**Product**
A battery vacuum lifter that hangs from a crane hook and handles glass and metal panels. It has eight suction pads and is tilted and rotated by hand.

**Who needs it and why**
Glaziers and sheet-metal shops take panels off a flat stack and stand them up for fitting. One operator should manage this without a mains lead.

**Load and safety**
- 800 kg lying flat, 400 kg tilted or upright
- EN 13155: at the alarm point the suction holds twice the rated load, and the structure takes twice the rated load without lasting set
- One failed hose or pump must not drop the panel
- Losing power must not release it: five minutes' hold and an audible alarm

**Panels**
- Smooth, dry and airtight, from 2.2 x 1.7 m to 3.2 x 2.0 m, stood on the long edge
- Small panels down to 1.0 x 0.9 m, up to 200 kg

**Handling**
- Flat to upright by one person, with at most 250 N on the handle for a centred 400 kg panel
- Upright panel within 6 degrees of plumb on a free hook
- Turns in its own plane and locks every quarter turn, also with the panel gripped 50 mm off centre

**Size and fit**
- At most 1.35 m from panel face to top of lifter
- Own mass at most 110 kg
- Takes crane hooks up to 50 mm wide with a 30 mm throat

**Duty and environment**
- Eight-hour shift on one charge, with the pumps running about a tenth of the time
- Indoor workshops with dust and glass-washing water

**Volume and cost**
- 200 a year
- Works cost below €4,000, product-specific tooling below €8,000

# The design

**What the pads must hold**

Flat, 800 kg pull on the pads with 7.85 kN. Upright, 400 kg hang on friction alone: 3.92 kN. Half the suction lost is the case that sizes the pads. With a factor of two, and dry friction of 0.5 when upright, four pads need 15.7 kN of suction in either position. At an alarm point of -65 kPa that asks for a seal 277 mm across. I choose 300 mm pads that seal at 290 mm, so each holds 0.066 m² x 65 kPa = 4.3 kN. Worst is a tilt of about 63 degrees, where the weight pulls and slides at once: four pads then keep 17.2 kN / 8.8 kN = 1.96. For two, the tests must show a friction of 0.52, or the seal must grow to 294 mm. A 250 mm pad sealing at 240 mm would reach a factor of only 1.3 there.

The suction is split into two circuits, each with its own pump, tank and valve. Splitting left from right would leave the panel hanging on one side after a failure. Each circuit therefore serves one diagonal, two inner and two outer pads.

**Spreading eight pads**

A ladder frame has its beams along the outer pads, 1.19 m apart, and would need two more for inner pads that suit a 0.9 m panel. In an X each corner carries an inner and an outer pad in one line, so the frame is four arms, set at 33 degrees, around a small welded centre. The pads cover 1,961 x 1,491 mm over their rims.

Each arm is 60 x 60 x 2 mm S355 tube, pinned in a socket. With one circuit lost, an outer pad carries an estimated 1.4 kN, 570 mm beyond the socket. That is 0.8 kN·m and about 95 MPa.

An inner pad fixed under a stiff socket would take most of a stiff panel's weight. Each inner pad therefore hangs on five disc springs, about as soft as the arm. All pads rock 5 degrees each way to follow the panel.

The pad plates are 6061 aluminium. In steel the eight would add 18 kg and break the mass limit. A ball valve on each inner pad shuts off its outer pad for small panels.

**Tilting without lifting the panel**

A single tilt pin through the middle of the hub would sit 110 mm above the panel. Upright, 400 kg then pull with 3.92 kN x 0.11 m = 430 N·m, about 900 N at the handle's front bar, 476 mm from the centre. One person cannot hold that.

Instead the hub hangs on two crossed pairs of links, the struts and the cheeks. Laid out at flat, 20, 45, 70 and 91 degrees, they keep the panel's centre within about 17 mm of one height. The peak torque is estimated at 86 N·m, or 195 N at the handle with friction.

The price is force in the links. With 800 kg flat, about 82 kg of lifter below them and no help from the tilt latch, the cheeks pull with 2.5 times the weight, 10.8 kN each. Their 8 mm plate is 23 mm wide at the waist and sees about 113 MPa. The links turn on 16 and 20 mm pins in dry composite bushes.

A sprung pawl drops into a notched sector at flat and upright. A pin in a curved slot ends the travel.

**A mast that clears the handle and arms**

The mast stands 240 mm ahead of the centre. Upright, the handle then turns behind it with 140 mm to spare, and 80 mm to the ears that carry the cheeks; at 100 mm offset mast and handle would touch. The hook bar sits 1,200 mm above the panel. Upright it lies about 100 mm beyond the circle that the arm tips sweep. The outer pads' rims reach nearly to its height, but pass some 70 mm behind it.

The offset bends the mast: 8.65 kN x 240 mm = 2.1 kN·m. In 60 x 60 x 4 mm S355 tube that gives about 155 MPa with the direct pull. At twice the rated load it is about 290 MPa, where a 3 mm wall would pass the 355 MPa yield. Two legs bring the 25 mm hook bar back over the centre, with 60 mm between them for the hook.

**Turning and locking**

A 40 mm spindle hangs in the hub and carries the frame on two 32008 taper roller bearings, set by a locknut. Their static rating is about 70 kN against 8.6 kN of load. Upright, the panel bends the spindle with 3.92 kN x 82 mm = 0.32 kN·m, or 51 MPa. The housing's flange bears under the deck, so with the panel flat its screws do not carry the load in tension.

A 20 mm sprung pin locks the frame every 90 degrees on a radius of 78 mm. A panel 50 mm off centre puts 196 N·m on it, or 2.5 kN. The lever lifts the pin 11.2 mm out of a 10 mm engagement.

**Air, power and hoses**

The frame's two side tubes are the vacuum tanks, 1.36 litres each, with check valves and drain plugs. The valves latch, so they stay put without power. A 9 V block keeps the alarm alive when the main supply fails. Release needs two buttons at once.

Pumps, valves, battery, switches and display are bought parts; the relay board is made for this lifter. All four boxes ride on the frame, so no hose or cable crosses the tilt or the rotation axis. Hoses run through loops under the frame and grommets in the control box; one tie holds each outer pad's hose to its arm. Filter bowls hang below the control box, where they can be seen and unscrewed.

**Making 200 a year**

The cost aim and the small tooling budget speak against castings. Frame and mast are sawn tube and laser-cut plate, welded in jigs, and the links are laser-cut plate. The holes for the links' pins and bushes are reamed last. Boxes are folded 1.5 mm sheet. Hub, spindle, housing and pad plates are machined. The one moulding is the rubber seal, at 1,600 a year, which snaps over the plate's rim without glue.

**Assembly and service**

The frame is welded, leak-tested and coated. Housing and index disc go on next, then the hub with its spindle, the links and the mast. Boxes follow, then arms and pads, hoses and covers. The battery is connected just before its cover goes on. Seals change by hand, and each arm comes off with one pin once its hose is free.

**Check against the brief**

- **Suction:** met flat, where eight pads hold 34 kN, 4.4 times the load against the two asked. Upright the factor is also 4.4, and 3.9 at the worst tilt, if dry friction reaches 0.5, which is to be tested. Wet glass grips less and is outside the rating, yet with washing water about, someone will stand up a wet panel, and it could slide off. The data plate therefore limits wet panels to 200 kg when they are stood up, and to 100 kg with the outer pads shut off. With one circuit lost, that keeps a factor of two only if the seal grips wet glass with a friction of 0.24 at the worst tilt (upright 0.23, 2 x 1.96 kN / 17 kN, or 2 x 0.98 kN / 8.6 kN), where twice as much would only just hold. This grip is missed so far: the seal needs a tread, which the model doesn't have. Its grooves and rubber have to be worked out, and shown to reach 0.24 on wet glass before release.
- **One circuit lost:** to be tested. With a stiff 800 kg panel an inner pad carries an estimated 2.5 kN, a factor of 1.7.
- **Twice the rated load:** to be tested. In the S355 pieces, hand sums peak near 300 MPa at the bail legs' roots and in the mast's corner plate, against 355.
- **Power loss:** the latching valves are provided; the alarm's buzzer and 9 V block have still to be drawn on the relay board, and five minutes' hold is to be tested. Between -68 and -30 kPa, where the pads still hold twice 800 kg, each tank can take in 0.5 litre of free air, about 100 ml a minute.
- **Panel sizes:** met. All eight pads fit on 2.2 x 1.7 m. The inner pads alone cover 904 x 804 mm of 1.0 x 0.9 m, and the data plate limits them to 200 kg. With one circuit lost, two pads then keep a factor of 2.2 upright at a dry friction of 0.5 (8.6 kN x 0.5 / 1.96 kN), and 1.96 when tilted. Upright, the hook's centre is only about 112 mm from the panel's face, so large panels must be turned while flat. Turned upright, their corners could strike the crane hook and break. A sign glued to the front of the mast therefore says: over 2 m across the corners, turn only while flat and stand only on the long edge, as the hook sits 1.2 m from the panel's centre.
- **Tilt force:** 195 N estimated, to be tested. Each 10 mm off centre adds about 80 N. Flat, the load also leans on the pawl. The operator must lift the front of the handle with about 170 N, or the latch itself takes 200 to 325 N. The mast's sign must say so, and doesn't yet.
- **Plumb:** 4.7 degrees estimated with 400 kg, to be tested.
- **Rotation lock:** to be tested. A panel 50 mm off centre asks 196 N·m of an estimated 390 N·m.
- **Dust and water:** to be tested. Filters guard the valves and the tanks can be drained, but the control and battery boxes have open holes in their floors. They need splash guards, not yet in the model.
- **Height:** met, 1,224 mm of 1,350.
- **Mass:** the budget was 86 kg and the pieces add up to about 98 kg. That is over budget but within 110 kg; to be weighed.
- **Hook:** met, 60 mm between the legs for a 50 mm hook and a 25 mm bar for a 30 mm throat.
- **Shift on one charge:** to be tested. Two 4 A pumps at a tenth duty use 6.4 of 12 Ah, which leaves 0.7 A for the controls. At the 1 A their rail is laid out for, the shift would take 14.4 Ah, so their steady draw must be added up and a larger battery fitted if it passes 0.7 A.
- **Cost and tooling:** not costed. Standard tube and plate, bought vacuum parts and a single mould serve both. The limits, €4,000 and €8,000, still need a priced parts list with mould and jigs.

design.py (build123d, millimetres) builds the pieces and their assembly, and ends with product, the parts list, where each made piece names the folder of its shop programs. Its other words: bodies: what moves as one, the first standing still; joins: how the copies of a body hold; joints: a tree, each at 0 in the pose drawn; stops: copies that meet at the end of a range; loops: pins that close a linkage; springs: their two ends; cables: drawn only; order: each copy with the way it comes from, and how far; show: about six seconds of the product at work; stands: false if it is held, hung or bolted down; mounted: what a wall, door or bench holds; along: threaded on before the wire is fixed; carries: the load of its use; yearly: how many are made in a year; spec: the ratings, loads, sizes and flows of such a product; drives: what moves each axis; tools: tool points with their payload. Part 1 of 4:

FILE: design.py
"""Eight-pad battery vacuum panel lifter for 800 kg, tilted and rotated by hand."""

import math

from build123d import *


UP, DOWN = (Align.CENTER, Align.CENTER, Align.MIN), (Align.CENTER, Align.CENTER, Align.MAX)


def sin(angle):
    return math.sin(math.radians(angle))


def cos(angle):
    return math.cos(math.radians(angle))


def tan(angle):
    return math.tan(math.radians(angle))


# ---------------------------------------------------------------- sizes

G14, G14_PITCH = 13.157, 1.337  # pipe thread G1/4, ISO 228
G18, G18_PITCH = 9.728, 0.907  # pipe thread G1/8, ISO 228
HOSE_D = 8
PRESS, HEAVY_PRESS = 0.03, 0.07  # interference of a small and of a large press fit

# Frame
FRAME_TOP = 133
BEAM_W, BEAM_H, BEAM_WALL, BEAM_R = 60, 80, 2.5, 4
BEAM_Z = FRAME_TOP - BEAM_H / 2
WELL_X, WELL_Y = 150, 165  # half sizes of the well
FRAME_X, FRAME_Y = WELL_X + BEAM_W, WELL_Y + BEAM_W
KNEE_X, KNEE_Y = 214, WELL_Y + BEAM_W / 2  # where a socket leaves a cross tube
ARM_ANGLE = 33
KNEE_T = 8  # stiff enough to lead the socket's walls into those of the cross tube
KNEE_GAP = KNEE_T / 2 / cos(ARM_ANGLE / 2)
SOCKET_W, SOCKET_WALL, SOCKET_R, SOCKET_L = 70, 4, 8, 165  # the tube's seam lies on top, where the arm leaves 2 mm
SOCKET_Z, SOCKET_UNDER = FRAME_TOP - SOCKET_W / 2, FRAME_TOP - SOCKET_W
DECK_Z, DECK_T, DECK_CORNER = 57, 6, 14
BOSS_D, BOSS_L, BOSS_FLANGE_D, BOSS_FLANGE_T = 20, 9, 24, 3
BOSS_Y, BOSS_Z, OUTLET_X = 22, 100, 172  # tank ports
DRAIN_X, DRAIN_Y, DRAIN_HOLE, DRAIN_D, DRAIN_L = 168, 140, 14, 22, 13  # under each tank
LOOP_ROD, LOOP_W, LOOP_H, LOOP_R, LOOP_YS = 5, 46, 27, 9, (-100, 40)  # hose loops under the frame
VENT_D = 4

# Handle
HANDLE_D, HANDLE_WALL, HANDLE_R, HANDLE_Z = 25, 1.5, 90, 185
HANDLE_HALF = [(223, -476), (349, -258), (366, 128), (252, 340)]  # corners of the right half
HANDLE_PATH = [(-x, y) for x, y in HANDLE_HALF[::-1]] + HANDLE_HALF
HANDLE_CAP_L, HANDLE_CAP_R = 10, 8
POST_W, POST_T, POST_H = 50, 8, HANDLE_Z - HANDLE_D / 2 - FRAME_TOP

# Arms
ARM_W, ARM_WALL, ARM_R, ARM_L = 60, 2, 4, 780
ARM_Z = SOCKET_UNDER + SOCKET_WALL + ARM_W / 2  # it lies on the socket's floor, and its pin holds the tail down
INNER_PAD = 105  # along the socket, from the knee
ARM_PITCH, ARM_HOLES = 210, 3
ARM_PIN_AT, ARM_TAIL, ARM_PIN_L, ARM_CLIP_AT, ARM_WASHER_T = 50, 35, 80, 74.5, 3  # clevis pin ISO 2341 and its washer
SHIM_L, SHIM_W, SHIM_T, SHIM_SET_BACK = 140, 40, 0.8, 5  # on each side of an arm's tail, chosen from 0.3 to 1.5 to suit its socket
OUTER_PAD = INNER_PAD + ARM_PITCH * ARM_HOLES
PIN_D, PIN_HOLE = 12, 12.2
TIE_AT = OUTER_PAD - 98

# Pads
PAD_D, PLATE_D, PLATE_FLAT_D, PLATE_TOP = 300, 250, 210, 22
PLATE_UNDER, RING_UNDER, RING_BORE, RING_D = 14, 6, 92, 138  # the ring under a plate takes the ear screws
RIM_D, RIM_TOP, BEAD_TOP, SEAL_STRETCH = 254, 16.5, 19, 0.3  # the seal's bead snaps over this rim
SEAL_FACE, SEAL_RIM_W, SEAL_LIP = 3, 5, 1.5
RIB_R, RIB_W, RIB_Z, AIR_WAY = 110, 8, 3, 10  # rib and ring bear on the sheet under vacuum
PORT_Y, INNER_PORT_X, OUTER_PORT_X = 84, 26, 10
AIR_SLOTS, AIR_SLOT_R, AIR_SLOT_L, AIR_SLOT_W = 60, 86, 18, 5  # a ring of slots leaves the ports open however the seal is turned
EAR_T, EAR_W, EAR_ARCH_Z, EAR_FOOT = 4, 72, 88, 33
EAR_SCREW_X, EAR_SCREW_Y, EAR_TAPPED, EAR_DRILLED = 24, 21, 12, 14
INNER_EAR, OUTER_EAR = SOCKET_W / 2 + 1, ARM_W / 2 + 1  # inner faces of the ears
ROCK = 5  # degrees each way
SPRING_X, SPRING_D, SPRING_WIRE, SPRING_L = 36, 17, 2, 38
GUIDE_D, COLLAR_D, SHANK_D, SHANK_L = 11, 18, 8, 5  # spring posts

# Each inner pad hangs on disc springs as soft as an arm (0.55 kN/mm), so that the outer pad shares a stiff load
INNER_PIVOT_Z, PAD_TRAVEL = SOCKET_UNDER - PIN_D / 2, 4.5
STACK_D, STACK_BORE, STACK_T, STACK_DISCS, STACK_H = 40, 20.4, 1.5, 5, 12.75  # DIN 2093 B 40; the stack is 13.25 high when free
SADDLE_D, SADDLE_FORK_D, SADDLE_FLOOR, SADDLE_H, SPIGOT_D, SPIGOT_L = 32, 28, 3, 10, 20, 12
SADDLE_Z = INNER_PIVOT_Z - PIN_D / 2 - SADDLE_FLOOR
HANGER_W, HANGER_L, HANGER_T, HANGER_HOLE = 48, 44, 4, 22  # width inside
HANGER_Z = SADDLE_Z - STACK_H  # top of its floor

# Rotation
DISC_D, DISC_T = 210, 15
DISC_Z = DECK_Z + DECK_T
DISC_TOP = DISC_Z + DISC_T
INDEX_R, INDEX_HOLES, INDEX_HOLE_D, INDEX_CHAMFER = 78, 4, 20.2, 0.8
HOUSING_D, HOUSING_TOP = 100, 80
FLANGE_D, FLANGE_T, NECK_D, HOUSING_Z = 144, 6, 84, 21.5
BOLT_R, BOLTS, DOWEL_D, DISC_THREAD = 61, 8, 8, 10
BEARING_BORE, BEARING_D, BEARING_W = 40, 68, 19  # taper roller bearing 32008
JOURNAL_D, SEAT_D = BEARING_BORE - 0.008, BEARING_D - 0.03  # h6 and N7, as the housing turns
ABUTMENT_Z, ABUTMENT_T, ABUTMENT_D = 44.5, 8, 61  # shoulder between the outer rings, with room for the cage of each 32008
LIP_D, LIP_W = 50, 8  # shaft seal 50 x 68 x 8
TAB_T, KM_T, KM_D = 1.25, 9, 58  # MB8 washer and KM8 nut
SPINDLE_HEAD_D, SPINDLE_HEAD_T, SPINDLE_SEAT_D, SPINDLE_END_Z = 50, 8, 42, 14
KEYWAY_W, KEYWAY_L, KEYWAY_DEPTH = 6.4, 17, 3

# Tilt. The hub hangs under the mast on two crossed links, the strut and the cheeks, which keep the load's centre at
# nearly one height. Over the whole range 400 kg take 195 N at most on the handle, where a single pin would take 900.
# Flat, the load leans on the pawl, which a lift on the front of the handle frees. Pivots are (y, z) with the pads flat
STRUT_FOOT, STRUT_HEAD = Vector(48, 157), Vector(-240, 292)
CHEEK_FOOT, CHEEK_HEAD = Vector(66, 120), Vector(-170, 367)
TILT = 112.5  # of the hub on the strut; it is 91 degrees on the mast, and on a free hook 400 kg then hang within 5 of plumb
STRUT_BUSH, TILT_BUSH = (16, 18, 12, 24), (20, 23, 11.5, 30)  # flanged composite bushes: shaft, seat, length, flange
STOP_CLIP, STRUT_CLIP, TILT_CLIP = (11.5, 1, 1.8, 3.3), (15.2, 1, 2.2, 3.7), (19, 1.2, 2.6, 4)  # DIN 471 circlips: groove, thickness, back, lugs
SIDE_PLAY, PIN_END = 0.2, 3.5

# Hub; X and Y lie in the plane of the links, from the strut's foot
HUB_W, HUB_H, HUB_FRONT, HUB_TOP, HUB_SLOPE = 56, 56, -112, 138, 30
HUB_BOTTOM = HUB_TOP - HUB_H
BAR_FRONT, BAR_TOP, SPINDLE_X = HUB_FRONT - STRUT_FOOT.X, HUB_TOP - STRUT_FOOT.Y, -STRUT_FOOT.X
HEEL, HEEL_R = CHEEK_FOOT - STRUT_FOOT, HUB_TOP - CHEEK_FOOT.Y
SECTOR_R, SECTOR_W, SECTOR_FOOT, SECTOR_LEAN, SECTOR_FILLET = 64, 26, -17, 3, 5.5
NOTCH_ANGLE, NOTCH_ROOT, NOTCH_W, NOTCH_R = 96, 54, 16.6, 5.3
STOP_R, STOP_ANGLE, STOP_D, STOP_SLOT, OVERRUN = 38, 102, 12, 13, 0.15

# Links
STRUT_T, STRUT_EYE_R, STRUT_WAIST, STOP_LOBE_R, PEG_LOBE_R, WAIST_R = 10, 16, 12, 11, 8, 150
STRUT_X = SECTOR_W / 2 + (STRUT_BUSH[1] - STRUT_BUSH[0]) / 2 + SIDE_PLAY  # inner faces
CHEEK_T, CHEEK_EYE_R, CHEEK_REAR, CHEEK_FRONT = 8, 20, 8, 15  # the waist is hollowed more behind, where the battery box passes
CHEEK_X = HUB_W / 2 + (TILT_BUSH[1] - TILT_BUSH[0]) / 2 + SIDE_PLAY

# Index pin and its lever
PLUNGER_D, NOSE_D, NOSE_L, NOSE_FILLET, PLUNGER_L, STEM_D = 24, 20, 10, 0.8, 32, 14
CAP_D, CAP_H, CAP_SPIGOT, CAP_SCREW_Y = 46, 27, 4, 17
LEVER_Z, LEVER_ARM, LEVER_L, LEVER_T, LEVER_H, LEVER_SWING = 157, 16, 60, 5, 15, 35
LEVER_PIN_D, LEVER_SLOT = 5, 5.6
LEVER_FLOOR = LEVER_Z - (math.sqrt(CAP_D**2 - LEVER_SLOT**2) / 2 - LEVER_ARM) * tan(LEVER_SWING) - LEVER_H / 2 / cos(LEVER_SWING) - 0.1
LEVER_REST = LEVER_Z - LEVER_H / 2 - 0.2
INDEX_LIFT = LEVER_ARM * tan(LEVER_SWING)
STEM_TOP, STEM_SLOT_DEPTH = LEVER_Z + 7, 22
INDEX_SPRING_D, INDEX_SPRING_WIRE = 20, 1.5
INDEX_SPRING_L = HUB_TOP - CAP_SPIGOT - DISC_TOP - PLUNGER_L
NIPPLE_Z = 106  # the plunger covers its passage, up or down
BREATHER_Z, BREATHER_D = 128, 3  # vents the spring's chamber

# Lifting arm; upright, the mast passes 140 mm over the handle, and its ears 80
MAST_W, MAST_WALL, MAST_R = 60, 4, 8
MAST_Y, MAST_Z, MAST_TOP = STRUT_HEAD.X, 319, 800
HEAD_RISE, HEAD_L = 5, 105
HEAD_MITRE = (90 - HEAD_RISE) / 2
MITRE_T, MAST_CAP_T = 6, 3
MITRE_GAP = MITRE_T / 2 / cos(HEAD_MITRE)
SOLE_T, LUG_T, LUG_R, LUG_REACH = 8, 25, 17, 30
MAST_EAR_T, MAST_EAR_R, MAST_EAR_BASE = 10, 21, 90
APRON_W, APRON_T, APRON_Z, APRON_TOP = 80, 8, 295, 418
MAST_SIGN, MAST_SIGN_Z = (40, 150, 0.5), 560  # it lies between the rounded edges of the mast's front

# Bail. Upright, its legs pass over the arms and the hook lies 100 mm outside their tips
HOOK, BAIL_D, BAIL_EYE_R, BAIL_END = Vector(0, 1200), 25, 24, 5
LEG_T, LEG_TOE, LEG_HEEL = 15, (-245, 820, 6), (-142, 797, 14)  # (y, z, radius)
LEG_ROOT, LEG_KNEE, LEG_BACK = (-182, 860, -30), (-26, 1118, 40), (1, 1108, -40)

# Tilt latch, on the strut; X and Y from the strut's foot
# The pivot lies level with the tooth's parallel flanks, so the load has no lever to lift the pawl, flat or upright.
PAWL_REACH, PAWL_RISE, PAWL_T, PAWL_R, PAWL_SWING = 105, 61.5, 25, 19, 7
TOOTH_R, TOOTH_FLAT, TOOTH_H, TAIL_R, TAIL_L = 5.5, 5, 25, 6, 42
LATCH = Vector(-PAWL_REACH, PAWL_RISE).rotate(Axis.Z, NOTCH_ANGLE - 90)
STOP = Vector(STOP_R, 0).rotate(Axis.Z, STOP_ANGLE)
STRUT = STRUT_HEAD - STRUT_FOOT
TAIL_STOP = LATCH + STRUT.normalized() * TAIL_L
SHAFT_D, SHAFT_END_D, SHAFT_FLATS, SHAFT_THREAD_L, SHAFT_X = TILT_BUSH[0], 16, 11, 13, 42
CRANK_T, CRANK_R, CRANK_WASHER_T, PAWL_PIN_D = 8, 15, 2, 6
GRIP_AT, PEG_AT, ANCHOR_AT = Vector(-67, 97), Vector(30, 36), Vector(28, -32)  # from the latch shaft
GRIP_L, GRIP_ROOT_D, GRIP_WAIST_D, GRIP_D, GRIP_TIP_D = 103, 18, 12, 21, 9
GRIP_THREAD, GRIP_TAPPED, GRIP_DRILLED, GRIP_SINK_D = 8, 14, 17, 18.2  # for a countersunk screw
PEG_D, PEG_NECK_D, LATCH_SPRING_X, LATCH_SPRING_D, LATCH_SPRING_WIRE = 6, 4.2, -60, 12, 1.6
LATCH_SPRING_L = (ANCHOR_AT - PEG_AT).length - PEG_D

# Boxes; each has its origin at the foot of the wall that lies on the frame
SHEET, SHEET_R, SEAM = 1.5, 1.5, 0.25
LIP_H, LIP_SCREW_Z = 24, 12
BOX_Z, STUD_X, STUD_ZS, STUD_HOLE = 35, 138, (40, 80), 9
GROMMET_HOLE, GROMMET_BORE, WIRE_XS, WIRE_Z = 14, 10, (126, 140), 12
WIRE_GRIP, CABLE_GRIP = (8, 7.3, 3.8), (12, 10.8, 6)  # strain relief bushings: hole, across its flats, cord
CLINCH_HOLE, STANDOFF_HOLE = 5.4, 4.2
AIR_HOLE, AIR_PITCH, SOUND_HOLES_Y, GAS_HOLES_Y = 6, 10, -50, 128  # in the floors, for the buzzer and the battery
CONTROL_W, CONTROL_DEEP, CONTROL_H, CONTROL_FLAT, CONTROL_FRONT = 336, 146, 133, 92, 71
CONTROL_TOP_SCREWS, CONTROL_TOP_SCREW_Y, CONTROL_FRONT_SCREWS = (-143, 143), -12, (-145, 0, 145)
PANEL_SLOPE = math.degrees(math.atan2(CONTROL_H - CONTROL_FRONT, CONTROL_DEEP - CONTROL_FLAT))
PANEL_ROW, METER_X, DISPLAY_X, GREEN_X, RED_X = 37, -85, -7, 55, 107
METER_HOLE, DISPLAY_HOLE, BUTTON_HOLE = 52.5, 31, 22.3
MAIN_SWITCH_AT, ENABLE_AT = (-52, 95), (-86, 75)
DATA_PLATE, DATA_PLATE_AT, RIVET_D, RIVET_HOLE, RIVET_EDGE = (100, 62, 0.5), (-83, -44), 2.5, 2.6, 5
VALVE_Z, TANK_PORT_Y, PAD_PORT_Y, OUTLET_Y = 22, -28, -64, -97
REAR_HOSE_AT, PUMP_CABLE_AT = (-120, 54), (-22, 101)
MANIFOLD_T, MANIFOLD_H, MANIFOLD_L, MANIFOLD_Y, MANIFOLD_SCREW_Y, MANIFOLD_SCREW_Z = 25, 30, 66, -82, -79, 10
MANIFOLD_X = CONTROL_W / 2 - SHEET - MANIFOLD_T / 2
FILTER_L, VALVE_W, VALVE_L, VALVE_SCREW = 40, 36, 64, (-6, 26)
BOWL_D, BOWL_L, BOWL_HOLE = 26, 36, 32  # the filters' bowls hang out of the floor, where they are seen and unscrewed
FLOAT = 3  # a valve group is rigid, so the tray's holes for it are this much over size
FILTER_X = MANIFOLD_X - (MANIFOLD_T + FILTER_L) / 2
VALVE_X, VALVE_Y = FILTER_X - (FILTER_L + VALVE_W) / 2, (TANK_PORT_Y + PAD_PORT_Y) / 2
BOARD_W, BOARD_H, BOARD_T, BOARD_Z, BOARD_HOLES, STANDOFF_L = 190, 70, 2, 91, (178, 58), 8
PUMP_BOX_Z, PUMP_BOX_W, PUMP_BOX_L, PUMP_BOX_H, SKIRT = 50, 117, 192, 122, 18
TAB_W, TAB_STUD_X, TAB_STUD_Y = 36, 22, 52
PUMP_GRIP_AT, PUMP_LID_SCREW_Y, TANK_WINDOW = (38, 53), 65, (96, 46)
PUMP_X, PUMP_FEET, PUMP_HEAD_Y, PUMP_INLET_Z = 74, (50, 110), 52, 100
STORE_W, STORE_DEEP, STORE_H, STORE_SKIRT = 306, 160, 161, 60
STORE_FRONT_SCREWS, STORE_SCREW_Z, STORE_REAR_SCREWS = (-71, 71), 137, (-120, 120)
STORE_TOP_SCREWS, STORE_TOP_SCREW_Y = (-135, 135), 12
BATTERY, BATTERY_Y, FOAM_T = (151, 98, 95), 50.8, 10  # 12 V 12 Ah block
STRAP_W, STRAP_FOOT, STRAP_SCREW_X, STRAP_TAB = 36, 24, 91, 30
BREAKER_AT, BREAKER_HOLE, CHARGER_AT, CHARGER_SCREWS, INLET_WINDOW = (60, 42), 11.3, (85, 45), 86, (26, 18)


# ---------------------------------------------------------------- sketches that several pieces share


def belt(*wheels):
    """An outline that runs anticlockwise round circles (x, y, r) like a belt; a negative radius is a hollow corner."""
    runs = []
    for (x, y, r), (u, v, s) in zip(wheels, wheels[1:] + wheels[:1]):
        way = math.atan2(v - y, u - x) + math.asin((r - s) / math.hypot(u - x, v - y))
        out = Vector(math.sin(way), -math.cos(way))
        runs.append((Vector(x, y) + out * r, Vector(u, v) + out * s))
    with BuildSketch() as outline:
        with BuildLine():
            for (a, b), (c, _) in zip(runs, runs[1:] + runs[:1]):
                Line(a, b)
                if (c - b).length > 1e-6:
                    TangentArc(b, c, tangent=(b - a).normalized())
        make_face()
    return outline.sketch


def waist(a, b, side):
    """The hollow corner of a belt that narrows a link, midway on its run from a to b and so far to the right of it."""
    centre = (a + b) / 2 + (b - a).normalized().rotate(Axis.Z, -90) * (side + WAIST_R)
    return centre.X, centre.Y, -WAIST_R


def folded(path, t=SHEET, r=SHEET_R):
    """The section of a bent sheet: path runs along one face, the metal lies to its right, r is the inside radius."""
    near = [Vector(*p) for p in path]
    ways = [(b - a).normalized() for a, b in zip(near, near[1:])]
    rights = [Vector(w.Y, -w.X) for w in ways]
    far = [p + (m + n) * (t / (1 + m.dot(n))) for p, m, n in zip(near, rights[:1] + rights, rights + rights[-1:])]
    with BuildSketch() as section:
        Polygon(*far, *near[::-1], align=None)
        for k in range(1, len(near) - 1):
            inner, outer = (near[k], far[k]) if ways[k - 1].cross(ways[k]).Z > 0 else (far[k], near[k])
            fillet(section.vertices().sort_by_distance(outer)[0], r + t)
            fillet(section.vertices().sort_by_distance(inner)[0], r)
    return section.sketch


def box_section(w, h, wall, r):
    with BuildSketch() as section:
        RectangleRounded(w, h, r)
        RectangleRounded(w - 2 * wall, h - 2 * wall, r - wall, mode=Mode.SUBTRACT)
    return section.sketch


def turned(*profile):
    """A solid of revolution about z through (radius, z) corners."""
    with BuildPart() as part:
        with BuildSketch(Plane.XZ):
            Polygon(*profile, align=None)
        revolve(axis=Axis.Z)
    return part.part


def on_axis(profile):
    """Closes a turned profile, given from the top down, along its axis."""
    return turned((0, profile[0][1]), (0, profile[-1][1]), *profile[::-1])


def tray(path, width, floor, wall):
    """A folded tray, symmetric in x: path is its section in YZ, floor the y range of the floor, wall the outline in YZ of both side walls above their bends."""
    half, bend = width / 2, SHEET + SHEET_R
    foot = wall[0][1]
    with BuildPart() as part:
        extrude(Plane.YZ * folded(path), half - SHEET - SEAM, both=True)
        with Locations((half, 0, 0), (-half, 0, 0)):
            Box(2 * bend, 2 * STORE_W, 2 * foot, mode=Mode.SUBTRACT)
        channel = folded([(half, foot), (half, 0), (-half, 0), (-half, foot)])
        extrude(Plane.XZ.offset(-sum(floor) / 2) * channel, (floor[1] - floor[0]) / 2 - bend, both=True)
        for side in (1, -1):
            with BuildSketch(Plane.YZ.offset(side * (half - SHEET / 2))):
                Polygon(*wall, align=None)
            extrude(amount=SHEET / 2, both=True)
    return part.part


def aim(at, z, x=None):
    """A place whose z axis points along z."""
    return Location(Plane(origin=at, x_dir=x, z_dir=z))


# ---------------------------------------------------------------- frame


def make_cross_tube():
    """Front and rear member, mitred to meet the sockets."""
    with BuildPart() as tube:
        extrude(Plane.YZ * box_section(BEAM_W, BEAM_H, BEAM_WALL, BEAM_R), KNEE_X + BEAM_W, both=True)
        for side in (1, -1):
            split(bisect_by=Plane((side * (KNEE_X - KNEE_GAP), 0, 0), z_dir=(side * cos(ARM_ANGLE / 2), sin(ARM_ANGLE / 2), 0)), keep=Keep.BOTTOM)
        Cylinder(VENT_D / 2, BEAM_H, align=DOWN, mode=Mode.SUBTRACT)
    return tube.part


TANK_PORTS = [aim((BEAM_W / 2, y, BOSS_Z - BEAM_Z), (1, 0, 0), (0, 0, 1)) for y in (-BOSS_Y, BOSS_Y)] + [aim((OUTLET_X - WELL_X - BEAM_W / 2, 0, -BEAM_H / 2), (0, 0, -1), (0, -1, 0))]
DRAIN_PORT = aim((DRAIN_X - WELL_X - BEAM_W / 2, DRAIN_Y, -BEAM_H / 2), (0, 0, -1), (0, -1, 0))


def make_side_tube():
    """Welded shut by the cross tubes, it is the 1.4 litre reserve tank of one circuit."""
    with BuildPart() as tube:
        extrude(Plane.XZ * box_section(BEAM_W, BEAM_H, BEAM_WALL, BEAM_R), WELL_Y, both=True)
        with Locations(*TANK_PORTS):
            Cylinder(BOSS_D / 2, 2 * BOSS_L, mode=Mode.SUBTRACT)
        with Locations(DRAIN_PORT):
            Cylinder(DRAIN_HOLE / 2, 2 * BOSS_L, mode=Mode.SUBTRACT)
    return tube.part


def make_knee_plate():
    with BuildPart() as plate:
        with BuildSketch():
            RectangleRounded(round(SOCKET_W / cos(ARM_ANGLE / 2)), BEAM_H, BEAM_R)
        extrude(amount=KNEE_T)
    return plate.part


def socket(hand):
    """Right- or left-handed, as the seam lies on top; the origin is on the arm's axis."""
    with BuildPart() as tube:
        extrude(Plane.YZ * Pos(0, SOCKET_Z - ARM_Z) * box_section(SOCKET_W, SOCKET_W, SOCKET_WALL, SOCKET_R), SOCKET_L, both=True)
        split(bisect_by=Plane((KNEE_GAP, 0, 0), z_dir=(cos(ARM_ANGLE / 2), -hand * sin(ARM_ANGLE / 2), 0)))
        with Locations((ARM_PIN_AT, 0, 0)):
            Cylinder(PIN_HOLE / 2, SOCKET_W, rotation=(90, 0, 0), mode=Mode.SUBTRACT)
    return tube.part


def make_socket():
    return socket(1)


def make_mirrored_socket():
    return socket(-1)


HANGER_H = SOCKET_UNDER - HANGER_Z


def make_pad_hanger():
    """Welded under a socket: the pad's pin runs in its slots, whose ends stop it. The origin is on top of its floor."""
    half = HANGER_W / 2
    with BuildPart() as hanger:
        extrude(Plane.YZ * folded([(-half, HANGER_H), (-half, 0), (half, 0), (half, HANGER_H)], HANGER_T, HANGER_T), HANGER_L / 2, both=True)
        with BuildSketch(Plane.XZ):
            with Locations((0, HANGER_H)):
                SlotCenterToCenter(2 * (SOCKET_UNDER - INNER_PIVOT_Z + PAD_TRAVEL) + PIN_D - PIN_HOLE, PIN_HOLE, rotation=90)
        extrude(amount=HANGER_W, both=True, mode=Mode.SUBTRACT)
        Hole(HANGER_HOLE / 2)
    return hanger.part


BOLT_SPOTS = [(BOLT_R * cos(a), BOLT_R * sin(a)) for a in ((k + 0.5) * 360 / BOLTS for k in range(BOLTS))]
DOWEL_SPOTS = [(BOLT_R * cos(a), BOLT_R * sin(a)) for a in (45, 225)]


def make_deck():
    with BuildPart() as deck:
        with BuildSketch() as plan:
            Rectangle(2 * WELL_X, 2 * WELL_Y)
            chamfer(plan.vertices(), DECK_CORNER)  # clears the corner welds and drains the well
            Circle(HOUSING_D / 2 + 0.2, mode=Mode.SUBTRACT)
            with Locations(*BOLT_SPOTS):
                Circle(9 / 2, mode=Mode.SUBTRACT)
            with Locations(*DOWEL_SPOTS):
                Circle(DOWEL_D / 2, mode=Mode.SUBTRACT)
        extrude(amount=DECK_T)
    return deck.part


BOSS_PROFILE = [(BOSS_FLANGE_D / 2, BOSS_FLANGE_T), (BOSS_FLANGE_D / 2, 0), (BOSS_D / 2 - 0.1, 0), (BOSS_D / 2 - 0.1, 0.5 - BOSS_L), (BOSS_D / 2 - 0.6, -BOSS_L)]


def make_tank_boss():
    with BuildPart() as boss:
        add(on_axis(BOSS_PROFILE))
        Hole(G14 / 2)
    return boss.part


def make_drain_boss():
    """Welded on from outside, so that the tank runs dry."""
    with BuildPart() as boss:
        Cylinder(DRAIN_D / 2, DRAIN_L, align=UP)
        Hole(G14 / 2)
    return boss.part


def bent_rod(path, radius, d, wall=None):
    """Rod or tube bent in the XY plane."""
    with BuildPart() as rod:
        with BuildLine() as centre:
            FilletPolyline(*path, radius=radius)
        with BuildSketch(Plane(path[0], z_dir=Vector(path[1]) - Vector(path[0]))):
            Circle(d / 2)
            if wall:
                Circle(d / 2 - wall, mode=Mode.SUBTRACT)
        sweep(path=centre.wire())
    return rod.part


LOOP_PATH = [(-LOOP_W / 2, 0), (-LOOP_W / 2, -LOOP_H), (LOOP_W / 2, -LOOP_H), (LOOP_W / 2, 0)]


def make_hose_loop():
    return bent_rod(LOOP_PATH, LOOP_R, LOOP_ROD)


def make_handle():
    with BuildPart() as handle:
        add(bent_rod(HANDLE_PATH, HANDLE_R, HANDLE_D, HANDLE_WALL))
        with Locations((0, HANDLE_HALF[0][1], 0)):
            Cylinder(VENT_D / 2, HANDLE_D, align=DOWN, mode=Mode.SUBTRACT)
    return handle.part


def make_handle_cap():
    with BuildPart() as cap:
        Cylinder(HANDLE_D / 2, HANDLE_CAP_L, align=UP)
        fillet(cap.edges().group_by(Axis.Z)[-1], HANDLE_CAP_R)
    return cap.part


def make_handle_post():
    with BuildPart() as post:
        Box(POST_W, POST_T, POST_H, align=UP)
    return post.part


ARM_HOLE_XS = [0, *[INNER_PAD - ARM_PIN_AT + k * ARM_PITCH for k in range(1, ARM_HOLES + 1)]]


def make_arm():
    """The origin is the hole that pins it in its socket."""
    with BuildPart() as arm:
        extrude(Plane.YZ.offset(-ARM_TAIL) * box_section(ARM_W, ARM_W, ARM_WALL, ARM_R), ARM_L)
        with Locations(*[(x, 0, 0) for x in ARM_HOLE_XS]):
            Cylinder(PIN_HOLE / 2, ARM_W, rotation=(90, 0, 0), mode=Mode.SUBTRACT)
    return arm.part


def make_arm_shim():
    """The origin is the arm's pin; the pointed end leads into the socket."""
    with BuildPart() as shim:
        with BuildSketch() as strip:
            with Locations((SHIM_SET_BACK - ARM_TAIL, 0)):
                Rectangle(SHIM_L, SHIM_W, align=(Align.MIN, Align.CENTER))
            chamfer(strip.vertices().group_by(Axis.X)[0], SHIM_W / 3)
            Circle(PIN_HOLE / 2 + 1, mode=Mode.SUBTRACT)
        extrude(amount=SHIM_T)
    return shim.part


# ---------------------------------------------------------------- pads

PLATE_BACK = [
    (PLATE_FLAT_D / 2, PLATE_TOP), (PLATE_FLAT_D / 2 + 2, PLATE_TOP - 1.5), (PLATE_D / 2 - 1, BEAD_TOP + 1), (PLATE_D / 2, BEAD_TOP), (PLATE_D / 2, RIM_TOP), (RIM_D / 2, RIM_TOP)]
PLATE_FACE = [(RING_D / 2 - 0.5, RING_UNDER), (RING_D / 2, RING_UNDER + 0.5), (RING_D / 2, PLATE_UNDER), (RIM_D / 2 - 0.5, PLATE_UNDER), (RIM_D / 2, PLATE_UNDER + 0.5)]
INNER_PORTS, OUTER_PORTS = [(INNER_PORT_X, PORT_Y), (-INNER_PORT_X, PORT_Y)], [(OUTER_PORT_X, PORT_Y)]
POST_SPOTS = [(SPRING_X, 0), (-SPRING_X, 0)]


def ear_screws(ear):
    return [(x * EAR_SCREW_X, y * (ear + EAR_SCREW_Y)) for y in (1, -1) for x in (1, -1)]


def pad_plate(ear, ports):
    """Only the ports go through. The origin lies on the sheet."""
    with BuildPart() as plate:
        add(turned((0, PLATE_TOP), (0, PLATE_UNDER), (RING_BORE / 2, PLATE_UNDER), (RING_BORE / 2, RING_UNDER), *PLATE_FACE, *PLATE_BACK[::-1]))
        for spots, d, depth in ((ear_screws(ear), 8, EAR_TAPPED), (ear_screws(ear), 6.8, EAR_DRILLED), (POST_SPOTS, SHANK_D, SHANK_L + 1), (ports, G14, PLATE_TOP)):
            with Locations(*[(x, y, PLATE_TOP) for x, y in spots]):
                Cylinder(d / 2, depth, align=DOWN, mode=Mode.SUBTRACT)
    return plate.part


def make_inner_pad_plate():
    return pad_plate(INNER_EAR, INNER_PORTS)


def make_outer_pad_plate():
    return pad_plate(OUTER_EAR, OUTER_PORTS)


SEAL_UNDER = PLATE_UNDER - SEAL_FACE
SEAL_BACK = [
    (RING_BORE / 2, RING_UNDER), (RING_D / 2, RING_UNDER), (RING_D / 2, PLATE_UNDER), (RIM_D / 2 - SEAL_STRETCH, PLATE_UNDER), (RIM_D / 2 - SEAL_STRETCH, RIM_TOP), (PLATE_D / 2, RIM_TOP),
    (PLATE_D / 2, BEAD_TOP), (PLATE_D / 2 + SEAL_RIM_W, BEAD_TOP), (PLATE_D / 2 + SEAL_RIM_W + 3, SEAL_UNDER), (PAD_D / 2, SEAL_LIP), (PAD_D / 2, 0)]
SEAL_FRONT = [(RING_BORE / 2, RIB_Z), (RING_D / 2 + SEAL_FACE, RIB_Z), (RING_D / 2 + SEAL_FACE, SEAL_UNDER), (PLATE_D / 2 - 1, SEAL_UNDER), (PAD_D / 2 - 5, 0)]


def make_pad_seal():
    """One moulding that is stretched over the plate's rim and changed by hand; the vacuum draws its bead tight. The origin lies on the sheet."""
    with BuildPart() as seal:
        add(turned(*SEAL_FRONT, *SEAL_BACK[::-1]))
        with BuildSketch(Plane.XY.offset(RIB_Z)):
            Circle(RIB_R + RIB_W / 2)
            Circle(RIB_R - RIB_W / 2, mode=Mode.SUBTRACT)
            for turn in (0, 90):
                Rectangle(PLATE_D, AIR_WAY, rotation=turn, mode=Mode.SUBTRACT)
        extrude(amount=SEAL_UNDER - RIB_Z)
        with Locations((0, 0, RIB_Z)), PolarLocations(0, 2, angular_range=180):  # air ways under the ring
            Box(RING_D + 4 * SEAL_FACE, AIR_WAY, SEAL_FACE, mode=Mode.SUBTRACT)
        with BuildSketch():
            with PolarLocations(AIR_SLOT_R, AIR_SLOTS):
                SlotOverall(AIR_SLOT_L, AIR_SLOT_W)
        extrude(amount=BEAD_TOP, mode=Mode.SUBTRACT)
    return seal.part


def pad_ear(pivot):
    """The origin is where its inner face meets the plate."""
    arch = EAR_ARCH_Z - PLATE_TOP
    with BuildPart() as ear:
        extrude(Plane.YZ * folded([(EAR_FOOT, 0), (0, 0), (0, arch + EAR_W)], EAR_T, EAR_T), EAR_W / 2, both=True)
        with BuildSketch(Plane.XZ):
            with Locations((0, arch)):
                Rectangle(2 * EAR_W, 2 * EAR_W, align=(Align.CENTER, Align.MIN))
                Circle(EAR_W / 2, mode=Mode.SUBTRACT)
            with Locations((0, pivot - PLATE_TOP)):
                Circle(PIN_HOLE / 2)
        extrude(amount=EAR_FOOT, both=True, mode=Mode.SUBTRACT)
        with Locations((EAR_SCREW_X, EAR_SCREW_Y), (-EAR_SCREW_X, EAR_SCREW_Y)):
            Hole(9 / 2)
        fillet(ear.edges().filter_by(Axis.Z).group_by(Axis.Y)[-1], 6)
    return ear.part


def make_inner_pad_ear():
    return pad_ear(INNER_PIVOT_Z)


def make_outer_pad_ear():
    return pad_ear(ARM_Z)


INNER_MOUNT, OUTER_MOUNT = (INNER_PIVOT_Z, SOCKET_UNDER), (ARM_Z, ARM_Z - ARM_W / 2)  # heights of the pin and of the tube's underside


def post_profile(pivot, under):
    """(radius, z) from the top down. The top meets the tube when the pad has rocked to its end."""
    top = pivot - PLATE_TOP + (under - pivot - (SPRING_X + GUIDE_D / 2 - 0.5) * sin(ROCK)) / cos(ROCK) - 0.05
    seat, r = under - SPRING_L - PLATE_TOP, (SHANK_D + PRESS) / 2
    return [(GUIDE_D / 2 - 0.5, top), (GUIDE_D / 2, top - 0.5), (GUIDE_D / 2, seat), (COLLAR_D / 2, seat), (COLLAR_D / 2, 0), (r, 0), (r, 0.6 - SHANK_L), (r - 0.4, -SHANK_L)]


def make_inner_spring_post():
    return on_axis(post_profile(*INNER_MOUNT))


def make_outer_spring_post():
    return on_axis(post_profile(*OUTER_MOUNT))


SADDLE_PROFILE = [
    (SADDLE_FORK_D / 2, SADDLE_H), (SADDLE_FORK_D / 2, SADDLE_FLOOR + 1), (SADDLE_D / 2, SADDLE_FLOOR - 1), (SADDLE_D / 2, 0), (SPIGOT_D / 2, 0), (SPIGOT_D / 2, 1 - SPIGOT_L), (SPIGOT_D / 2 - 1, -SPIGOT_L)]


def make_spring_saddle():
    """Guides the disc springs and bears the pad's pin, which rides up its cone into the fork."""
    with BuildPart() as saddle:
        add(on_axis(SADDLE_PROFILE))
        with Locations((0, 0, SADDLE_FLOOR)):
            Box(PIN_HOLE, SADDLE_D, SADDLE_H, align=UP, mode=Mode.SUBTRACT)
    return saddle.part


def coil(d, wire, length):
    """The room that a spring takes as fitted; its coils and hooks are left to the coiler"""
    with BuildPart() as spring:
        Cylinder(d / 2, length, align=UP)
        Hole(d / 2 - wire)
    return spring.part


def make_pad_spring():
    return coil(SPRING_D, SPRING_WIRE, SPRING_L)


# ---------------------------------------------------------------- rotation

HOUSING_PROFILE = [  # from the deck's underside
    (HOUSING_D / 2 - 1, HOUSING_TOP - DECK_Z), (HOUSING_D / 2 - 0.03, HOUSING_TOP - DECK_Z - 1), (HOUSING_D / 2 - 0.03, 0), (FLANGE_D / 2, 0), (FLANGE_D / 2, -FLANGE_T),
    (NECK_D / 2, -FLANGE_T), (NECK_D / 2, HOUSING_Z - DECK_Z + 1), (NECK_D / 2 - 1, HOUSING_Z - DECK_Z)]
UPPER_SEAT, LOWER_SEAT = ABUTMENT_Z + ABUTMENT_T - DECK_Z, ABUTMENT_Z - DECK_Z


def make_bearing_housing():
    """The shoulder in its bore rests on the lower bearing; its flange carries the deck."""
    with BuildPart() as housing:
        add(on_axis(HOUSING_PROFILE))
        Hole(ABUTMENT_D / 2)
        for z, align in ((UPPER_SEAT, UP), (LOWER_SEAT, DOWN)):
            with Locations((0, 0, z)):
                Cylinder(SEAT_D / 2, HOUSING_TOP, align=align, mode=Mode.SUBTRACT)
        rims = housing.edges().filter_by(GeomType.CIRCLE).filter_by(lambda e: e.radius < BEARING_D / 2).sort_by(Axis.Z)
        chamfer([rims[0], rims[-1]], 0.8)
        with Locations(*BOLT_SPOTS):
            Hole(9 / 2)
        with Locations(*DOWEL_SPOTS):
            Hole(DOWEL_D / 2 + 0.1)
    return housing.part


def make_index_disc():
    with BuildPart() as disc:
        Cylinder(DISC_D / 2, DISC_T, align=UP)
        Hole(HOUSING_D / 2)
        chamfer(disc.edges().filter_by(GeomType.CIRCLE).filter_by(lambda e: e.radius < HOUSING_D / 2 + 1), 1)
        with Locations((0, 0, DISC_T)), PolarLocations(INDEX_R, INDEX_HOLES):
            CounterSinkHole(INDEX_HOLE_D / 2, INDEX_HOLE_D / 2 + INDEX_CHAMFER, counter_sink_angle=90)
        with Locations(*BOLT_SPOTS):
            Cylinder(8 / 2, DISC_THREAD, align=UP, mode=Mode.SUBTRACT)
            Cylinder(6.8 / 2, DISC_THREAD + 2, align=UP, mode=Mode.SUBTRACT)
        with Locations(*DOWEL_SPOTS):
            Cylinder(DOWEL_D / 2, DISC_THREAD, align=UP, mode=Mode.SUBTRACT)
    return disc.part


SPINDLE_L = HUB_TOP - SPINDLE_END_Z
SPINDLE_THREAD_Z = ABUTMENT_Z - BEARING_W - HUB_TOP - 1  # where the M40 x 1.5 thread begins, from the head
SPINDLE_PROFILE = [
    (SPINDLE_HEAD_D / 2 - 1, SPINDLE_HEAD_T), (SPINDLE_HEAD_D / 2, SPINDLE_HEAD_T - 1), (SPINDLE_HEAD_D / 2, 0), ((SPINDLE_SEAT_D + HEAVY_PRESS) / 2, 0), ((SPINDLE_SEAT_D + HEAVY_PRESS) / 2, 4 - HUB_H),
    (JOURNAL_D / 2, 1 - HUB_H), (JOURNAL_D / 2, 1.2 - SPINDLE_L), (BEARING_BORE / 2 - 1.2, -SPINDLE_L)]


def make_spindle():
    with BuildPart() as spindle:
        add(on_axis(SPINDLE_PROFILE))
        with BuildSketch(Plane.YZ.offset(BEARING_BORE / 2 - KEYWAY_DEPTH)):  # for the tab washer
            with Locations((0, -SPINDLE_L)):
                SlotOverall(2 * KEYWAY_L, KEYWAY_W, rotation=90)
        extrude(amount=2 * KEYWAY_DEPTH, mode=Mode.SUBTRACT)
    return spindle.part


LIP_RING_Z = ABUTMENT_Z + ABUTMENT_T + BEARING_W
LIP_RING_L = HUB_BOTTOM - LIP_RING_Z
LIP_RING_PROFILE = [(LIP_D / 2, LIP_RING_L), (LIP_D / 2, 1.5), (LIP_D / 2 - 0.8, 0)]


def make_seal_ring():
    """Spaces the hub from the upper bearing; the seal's lip runs on it."""
    with BuildPart() as ring:
        add(on_axis(LIP_RING_PROFILE))
        Hole(BEARING_BORE / 2 + 0.05)
    return ring.part


HEEL_LOW = HEEL - Vector(0, HEEL_R / cos(HUB_SLOPE))  # on the sloping underside


def hub_bar():
    bottom = BAR_TOP - HUB_H
    return belt((BAR_FRONT, bottom, 0), (HEEL.X - (HEEL_LOW.Y - bottom) / tan(HUB_SLOPE), bottom, 0), (HEEL.X, HEEL.Y, HEEL_R), (BAR_FRONT, BAR_TOP, 0))


def hub_blank(nook=SECTOR_FILLET):
    """Bar and sector, before the notches; the sector's foot stands back for the spindle's head."""
    with BuildSketch() as blank:
        Circle(SECTOR_R)
        with Locations((SECTOR_FOOT, BAR_TOP)):
            Rectangle(2 * SECTOR_R, 4 * SECTOR_R, rotation=SECTOR_LEAN, align=(Align.MIN, Align.CENTER), mode=Mode.INTERSECT)
        with Locations(HEEL_LOW):
            Rectangle(4 * SECTOR_R, SECTOR_R, rotation=HUB_SLOPE, align=(Align.CENTER, Align.MAX), mode=Mode.SUBTRACT)
        add(hub_bar())
        fillet(blank.vertices().sort_by_distance((SECTOR_FOOT, BAR_TOP))[0], nook)
    return blank.sketch


def hub_notch(angle):
    with BuildSketch() as notch:
        with PolarLocations(NOTCH_ROOT, 1, start_angle=angle):
            RectangleRounded(30, NOTCH_W, NOTCH_R, align=(Align.MIN, Align.CENTER))
    return notch.sketch


def hub_slot():
    """Its ends stop the tilt just past each notch, so that the pawl always drops in."""
    play = math.degrees((STOP_SLOT - STOP_D) / 2 / STOP_R) - OVERRUN
    with BuildSketch() as slot:
        with BuildLine() as arc:
            CenterArc((0, 0), STOP_R, STOP_ANGLE - TILT + play, TILT - 2 * play)
        SlotArc(arc.edge(), STOP_SLOT)
    return slot.sketch


def make_hub():
    """The origin is on the pin of the strut's foot, which runs along z; the spindle runs along y."""
    plunger_x = SPINDLE_X - INDEX_R
    with BuildPart() as hub:
        extrude(hub_bar(), HUB_W / 2, both=True)
        extrude(hub_blank(), SECTOR_W / 2, both=True)
        for cut in (hub_notch(NOTCH_ANGLE), hub_notch(NOTCH_ANGLE - TILT), hub_slot()):
            extrude(cut, HUB_W, both=True, mode=Mode.SUBTRACT)
        for spot, width, d in ((Vector(0, 0), SECTOR_W, STRUT_BUSH[1]), (HEEL, HUB_W, TILT_BUSH[1])):
            with Locations(*[aim((spot.X, spot.Y, z * width / 2), (0, 0, z)) for z in (1, -1)]):
                CounterSinkHole(d / 2, d / 2 + 1, counter_sink_angle=90)
        for x, d in ((SPINDLE_X, SPINDLE_SEAT_D), (plunger_x, PLUNGER_D)):
            with Locations(aim((x, BAR_TOP, 0), (0, 1, 0))):
                CounterSinkHole(d / 2, d / 2 + 0.6, counter_sink_angle=90)
        with Locations(*[aim((plunger_x + y, BAR_TOP, 0), (0, 1, 0)) for y in (CAP_SCREW_Y, -CAP_SCREW_Y)]):
            Cylinder(5 / 2, 12, align=DOWN, mode=Mode.SUBTRACT)
            Cylinder(4.2 / 2, 15, align=DOWN, mode=Mode.SUBTRACT)
        with Locations(aim((BAR_FRONT, NIPPLE_Z - STRUT_FOOT.Y, 0), (-1, 0, 0))):  # greases the index pin
            Cylinder(6 / 2, 9, align=DOWN, mode=Mode.SUBTRACT)
            Cylinder(5 / 2, plunger_x - BAR_FRONT, align=DOWN, mode=Mode.SUBTRACT)
        with Locations((plunger_x, BREATHER_Z - STRUT_FOOT.Y)):
            Cylinder(BREATHER_D / 2, HUB_W, align=UP, mode=Mode.SUBTRACT)
    return hub.part


PLUNGER_PROFILE = [  # from the shoulder that rests on the disc
    (STEM_D / 2 - 0.55, STEM_TOP - DISC_TOP), (STEM_D / 2 - 0.05, STEM_TOP - DISC_TOP - 0.5), (STEM_D / 2 - 0.05, PLUNGER_L), (PLUNGER_D / 2 - 0.05, PLUNGER_L), (PLUNGER_D / 2 - 0.05, 0),
    (NOSE_D / 2 - 0.05, 0), (NOSE_D / 2 - 0.05, 1.5 - NOSE_L), (NOSE_D / 2 - 1.55, -NOSE_L)]


def make_index_pin():
    with BuildPart() as pin:
        add(on_axis(PLUNGER_PROFILE))
        fillet(pin.edges().filter_by(GeomType.CIRCLE).filter_by_position(Axis.Z, -0.1, 0.1).sort_by(SortBy.RADIUS)[0], NOSE_FILLET)
        with Locations((0, 0, STEM_TOP - DISC_TOP)):
            Box(2 * STEM_D, LEVER_SLOT, STEM_SLOT_DEPTH, align=DOWN, mode=Mode.SUBTRACT)
        with Locations((0, 0, LEVER_Z - DISC_TOP)):
            Cylinder(LEVER_PIN_D / 2, 2 * STEM_D, rotation=(90, 0, 0), mode=Mode.SUBTRACT)
    return pin.part


def make_index_spring():
    return coil(INDEX_SPRING_D, INDEX_SPRING_WIRE, INDEX_SPRING_L)


CAP_PROFILE = [(CAP_D / 2 - 1.5, CAP_H), (CAP_D / 2, CAP_H - 1.5), (CAP_D / 2, 0), (PLUNGER_D / 2 - 0.03, 0), (PLUNGER_D / 2 - 0.03, 0.5 - CAP_SPIGOT), (PLUNGER_D / 2 - 0.53, -CAP_SPIGOT)]
CAP_SPOT_D, CAP_SPOT_Y = 8, -10  # spot face for the fulcrum pin


def make_index_cap():
    """Seats the spring, guides the stem and carries the lever; the two floors of its slot are the lever's stops."""
    with BuildPart() as cap:
        add(on_axis(CAP_PROFILE))
        Hole(STEM_D / 2)
        for x, floor in ((-CAP_D / 2, LEVER_FLOOR), (CAP_D / 2, LEVER_REST)):
            with Locations((x, 0, floor - HUB_TOP)):
                Box(CAP_D, LEVER_SLOT, CAP_H, align=UP, mode=Mode.SUBTRACT)
        with Locations((0, CAP_SCREW_Y), (0, -CAP_SCREW_Y)):
            Hole(5.5 / 2)
        with Locations(aim((-LEVER_ARM, CAP_SPOT_Y, LEVER_Z - HUB_TOP), (0, -1, 0))):
            Cylinder(LEVER_PIN_D / 2, 2 * CAP_D, mode=Mode.SUBTRACT)
            Cylinder(CAP_SPOT_D / 2, CAP_D, align=UP, mode=Mode.SUBTRACT)
    return cap.part


def make_index_lever():
    """Pressed down, its fork lifts the index pin. The origin is the fulcrum."""
    half, nose = LEVER_H / 2, LEVER_ARM + 12
    with BuildPart() as lever:
        with BuildSketch():
            add(belt((nose - 2, half - 2, 2), (-20, 0, half), (-42, half + 28.5, -30), (-LEVER_L, 0, 9), (-42, -half - 28.5, -30), (-20, 0, half), (nose - 2, 2 - half, 2)))
            Circle(LEVER_PIN_D / 2 + 0.1, mode=Mode.SUBTRACT)
            with Locations((nose, 0)):
                SlotCenterToCenter(2 * (nose - LEVER_ARM + 0.5), LEVER_PIN_D + 0.2, mode=Mode.SUBTRACT)
        extrude(amount=LEVER_T)
    return lever.part


# ---------------------------------------------------------------- lifting arm and tilt


def plate_with_holes(outline, thickness, holes):
    """holes are (spot, diameter)."""
    with BuildPart() as plate:
        extrude(outline, thickness)
        for spot, d in holes:
            with Locations(spot):
                Hole(d / 2)
    return plate.part


STRUT_HOLES = [(Vector(0, 0), STRUT_BUSH[0]), (STRUT, STRUT_BUSH[0]), (LATCH, TILT_BUSH[1]), (STOP, STOP_D), (TAIL_STOP, STOP_D), (LATCH + ANCHOR_AT, PEG_D)]


def make_strut():
    """One of a pair, with the pawl between them. The origin is its foot."""
    anchor = LATCH + ANCHOR_AT
    outline = belt(
        (0, 0, STRUT_EYE_R), (STOP.X, STOP.Y, STOP_LOBE_R), waist(LATCH, STRUT, STRUT_WAIST), (STRUT.X, STRUT.Y, STRUT_EYE_R), waist(STRUT, LATCH, STRUT_WAIST), (anchor.X, anchor.Y, PEG_LOBE_R))
    return plate_with_holes(outline, STRUT_T, STRUT_HOLES)


CHEEK = CHEEK_HEAD - CHEEK_FOOT
CHEEK_HOLES = [(Vector(0, 0), TILT_BUSH[0]), (CHEEK, TILT_BUSH[0])]


def make_cheek():
    """One of a pair, outside the strut. The origin is its foot."""
    foot = Vector(0, 0)
    outline = belt((0, 0, CHEEK_EYE_R), waist(foot, CHEEK, CHEEK_REAR), (CHEEK.X, CHEEK.Y, CHEEK_EYE_R), waist(CHEEK, foot, CHEEK_FRONT))
    return plate_with_holes(outline, CHEEK_T, CHEEK_HOLES)


STRUT_PIN = (STRUT_BUSH[0], STRUT_CLIP, STRUT_X + STRUT_T + SIDE_PLAY)  # diameter, circlip, and where its grooves begin
TILT_PIN = (TILT_BUSH[0], TILT_CLIP, CHEEK_X + CHEEK_T + SIDE_PLAY)
STOP_PIN = (STOP_D, STOP_CLIP, STRUT_PIN[2])


def pin_half(d, clip, seat):
    """(radius, z) of a link's pin, from its end to the inside of its groove."""
    r, groove, far = d / 2 - 0.015, clip[0] / 2, seat + clip[1] + 0.1
    return [(r - 0.6, seat + PIN_END), (r, seat + PIN_END - 1), (r, far), (groove, far), (groove, seat), (r, seat)]


def link_pin(*sizes):
    half = pin_half(*sizes)
    return on_axis(half + [(r, -z) for r, z in half[::-1]])


def make_strut_pin():
    return link_pin(*STRUT_PIN)


def make_tilt_pin():
    return link_pin(*TILT_PIN)


def make_stop_pin():
    """One runs in the hub's slot, the other stops the pawl."""
    return link_pin(*STOP_PIN)


def mitred_tube(length):
    """Square at x = 0, mitred at its length."""
    with BuildPart() as tube:
        extrude(Plane.YZ * box_section(MAST_W, MAST_W, MAST_WALL, MAST_R), length + MAST_W)
        split(bisect_by=Plane((length, 0, 0), z_dir=(cos(HEAD_MITRE), sin(HEAD_MITRE), 0)), keep=Keep.BOTTOM)
    return tube.part


MAST_CUT, HEAD_CUT = MAST_TOP - MAST_Z - MITRE_GAP, HEAD_L - MITRE_GAP


def make_mast_tube():
    return mitred_tube(MAST_CUT)


def make_mast_head():
    return mitred_tube(HEAD_CUT)


def end_plate(length, thickness):
    """Closes the mast's tube, with a vent for welding."""
    with BuildPart() as plate:
        with BuildSketch():
            RectangleRounded(length - 2, MAST_W - 2, MAST_R - 1)
            Circle(VENT_D / 2 + 1, mode=Mode.SUBTRACT)
        extrude(amount=thickness)
    return plate.part


def make_mast_cap():
    return end_plate(MAST_W, MAST_CAP_T)


def make_mitre_plate():
    """Keeps the tubes' walls from folding in the corner."""
    return end_plate(round(MAST_W / cos(HEAD_MITRE)), MITRE_T)

def make_mast_sole():
    with BuildPart() as sole:
        with BuildSketch():
            RectangleRounded(MAST_W, MAST_W, MAST_R)
        extrude(amount=SOLE_T)
    return sole.part


def make_mast_lug():
    """Under the sole; the origin is the strut's head."""
    top, front = MAST_Z - SOLE_T - STRUT_HEAD.Y, APRON_T - MAST_W / 2
    outline = belt((front, top, 0), (front, 6, 0), (0, 0, LUG_R), (LUG_REACH, top, 0))
    return plate_with_holes(outline, LUG_T, [((0, 0), STRUT_BUSH[1])])


def make_mast_ear():
    """On the back of the mast; the origin is the cheeks' head."""
    back, half = MAST_Y + MAST_W / 2 - CHEEK_HEAD.X, MAST_EAR_BASE / 2
    outline = belt((back, -half, 0), (back + 5, -half, 0), (0, 0, MAST_EAR_R), (back + 5, half, 0), (back, half, 0))
    return plate_with_holes(outline, MAST_EAR_T, [((0, 0), TILT_BUSH[1])])


def make_mast_apron():
    """Ties lug and sole to the mast's sides, and keeps fingers from the strut's head."""
    with BuildPart() as apron:
        with BuildSketch():
            RectangleRounded(APRON_W, APRON_TOP - APRON_Z, 2, align=(Align.CENTER, Align.MIN))
            with Locations((0, MAST_Z - SOLE_T - APRON_Z)):
                Rectangle(MAST_W, APRON_TOP, align=(Align.CENTER, Align.MIN), mode=Mode.SUBTRACT)
        extrude(amount=APRON_T)
    return apron.part


def make_mast_sign():
    """Printed: over 2 m across the corners, turn only while flat and stand only on the long edge."""
    with BuildPart() as sign:
        with BuildSketch():
            RectangleRounded(*MAST_SIGN[:2], 3)
        extrude(amount=MAST_SIGN[2])
    return sign.part


def make_bail_leg():
    """X and Y are the product's y and z."""
    outline = belt(LEG_TOE, LEG_HEEL, LEG_BACK, (HOOK.X, HOOK.Y, BAIL_EYE_R), LEG_KNEE, LEG_ROOT)
    return plate_with_holes(outline, LEG_T, [(HOOK, BAIL_D + 0.4)])


BAIL_L = MAST_W + 2 * (LEG_T + BAIL_END)


def make_bail():
    """The bar between the legs; it takes a crane hook up to 60 mm wide."""
    with BuildPart() as bar:
        Cylinder(BAIL_D / 2, BAIL_L)
    return bar.part


def pawl_outline():
    """From the latch shaft; the tooth points down y."""
    tip = NOTCH_ROOT - PAWL_RISE + TOOTH_R
    back = tip + TOOTH_H - 2 * TOOTH_R
    near, far = PAWL_REACH - TOOTH_FLAT / 2, PAWL_REACH + TOOTH_FLAT / 2
    aside = math.degrees(math.asin((PAWL_R + STOP_D / 2 + 0.05) / TAIL_L) - math.asin((PAWL_R - TAIL_R) / TAIL_L))
    tail = (TAIL_STOP - LATCH).rotate(Axis.Z, 90 - NOTCH_ANGLE - PAWL_SWING - aside)  # its flank meets the stop pin when released
    return belt(
        (0, 0, PAWL_R), (near - 2 * TOOTH_R, tip + 3.5, -TOOTH_R), (near, tip, TOOTH_R), (far, tip, TOOTH_R), (far, back, TOOTH_R),
        (30, back + TOOTH_R + 10, -10), (tail.X, tail.Y, TAIL_R))


PAWL_PIN_WAY = Vector(1, 0).rotate(Axis.Z, 45)


def make_pawl():
    with BuildPart() as pawl:
        extrude(pawl_outline(), PAWL_T / 2, both=True)
        with Locations((0, 0, PAWL_T / 2)):
            CounterSinkHole(SHAFT_D / 2, SHAFT_D / 2 + 0.5, counter_sink_angle=90)
        with Locations(aim((0, 0, 0), PAWL_PIN_WAY)):
            Cylinder(PAWL_PIN_D / 2, 4 * PAWL_R, mode=Mode.SUBTRACT)
    return pawl.part


def stud_end(d, relief, start, length):
    """(radius, z) down a threaded end that begins with a relief at a shoulder."""
    return [(d / 2 - relief[0], start), (d / 2 - relief[0], start - relief[1]), (d / 2, start - relief[1]), (d / 2, start - length + relief[0]), (d / 2 - relief[0], start - length)]


SHAFT_RELIEF = (1.1, 2.5)  # depth and width
SHAFT_SEAT = SHAFT_X + CRANK_T - 0.5  # the flats end just inside the levers
SHAFT_HALF = [(SHAFT_D / 2 - 0.025, 0.8 - SHAFT_X), (SHAFT_D / 2 - 0.8, -SHAFT_X), (SHAFT_END_D / 2 - 0.05, -SHAFT_X), (SHAFT_END_D / 2 - 0.05, -SHAFT_SEAT), *stud_end(10, SHAFT_RELIEF, -SHAFT_SEAT, SHAFT_THREAD_L)]


def make_latch_shaft():
    with BuildPart() as shaft:
        add(on_axis([(r, -z) for r, z in SHAFT_HALF[::-1]] + SHAFT_HALF))
        with Locations(*[(0, y * (SHAFT_FLATS / 2 + 5.05), z * (SHAFT_X + CRANK_T / 2)) for y in (1, -1) for z in (1, -1)]):
            Box(SHAFT_D, 10, CRANK_T, mode=Mode.SUBTRACT)
        with Locations(aim((0, 0, 0), PAWL_PIN_WAY)):
            Cylinder(PAWL_PIN_D / 2, 2 * SHAFT_D, mode=Mode.SUBTRACT)
    return shaft.part


def crank(to, r, hole):
    """A lever on the flats of the latch shaft."""
    with BuildPart() as lever:
        with BuildSketch():
            Circle(SHAFT_END_D / 2 + 0.05)
            Rectangle(SHAFT_D, SHAFT_FLATS + 0.25, rotation=NOTCH_ANGLE - 90, mode=Mode.INTERSECT)
            with Locations(to):
                Circle(hole / 2)
        holes = extrude(amount=CRANK_T, mode=Mode.PRIVATE)
        extrude(belt((0, 0, CRANK_R), (to.X, to.Y, r)), CRANK_T)
        add(holes, mode=Mode.SUBTRACT)
    return lever.part


def make_handle_lever():
    with BuildPart() as lever:
        add(crank(GRIP_AT, 12, GRIP_THREAD + 0.5))
        with Locations(aim((GRIP_AT.X, GRIP_AT.Y, 0), (0, 0, -1))):
            CounterSinkHole((GRIP_THREAD + 0.5) / 2, GRIP_SINK_D / 2, counter_sink_angle=90)
    return lever.part


def make_spring_lever():
    return crank(PEG_AT, 9, PEG_D)


def grip_outline():
    """Half section (radius, z) of the handle: a waist and a bulge of circular arcs."""
    tip, bulge, waist = 3, 55, 60
    return belt((0, 0, 0), (GRIP_ROOT_D / 2, 0, 0), (GRIP_ROOT_D / 2, 8, 0), (GRIP_WAIST_D / 2 + waist, 40, -waist), (GRIP_D / 2 - bulge, 75, bulge), (GRIP_TIP_D / 2 - tip, GRIP_L - tip, tip), (0, GRIP_L, 0))


def make_latch_handle():
    with BuildPart() as grip:
        revolve(Plane.XZ * grip_outline(), Axis.Z)
        Cylinder(GRIP_THREAD / 2, GRIP_TAPPED, align=UP, mode=Mode.SUBTRACT)
        Cylinder(6.8 / 2, GRIP_DRILLED, align=UP, mode=Mode.SUBTRACT)
    return grip.part
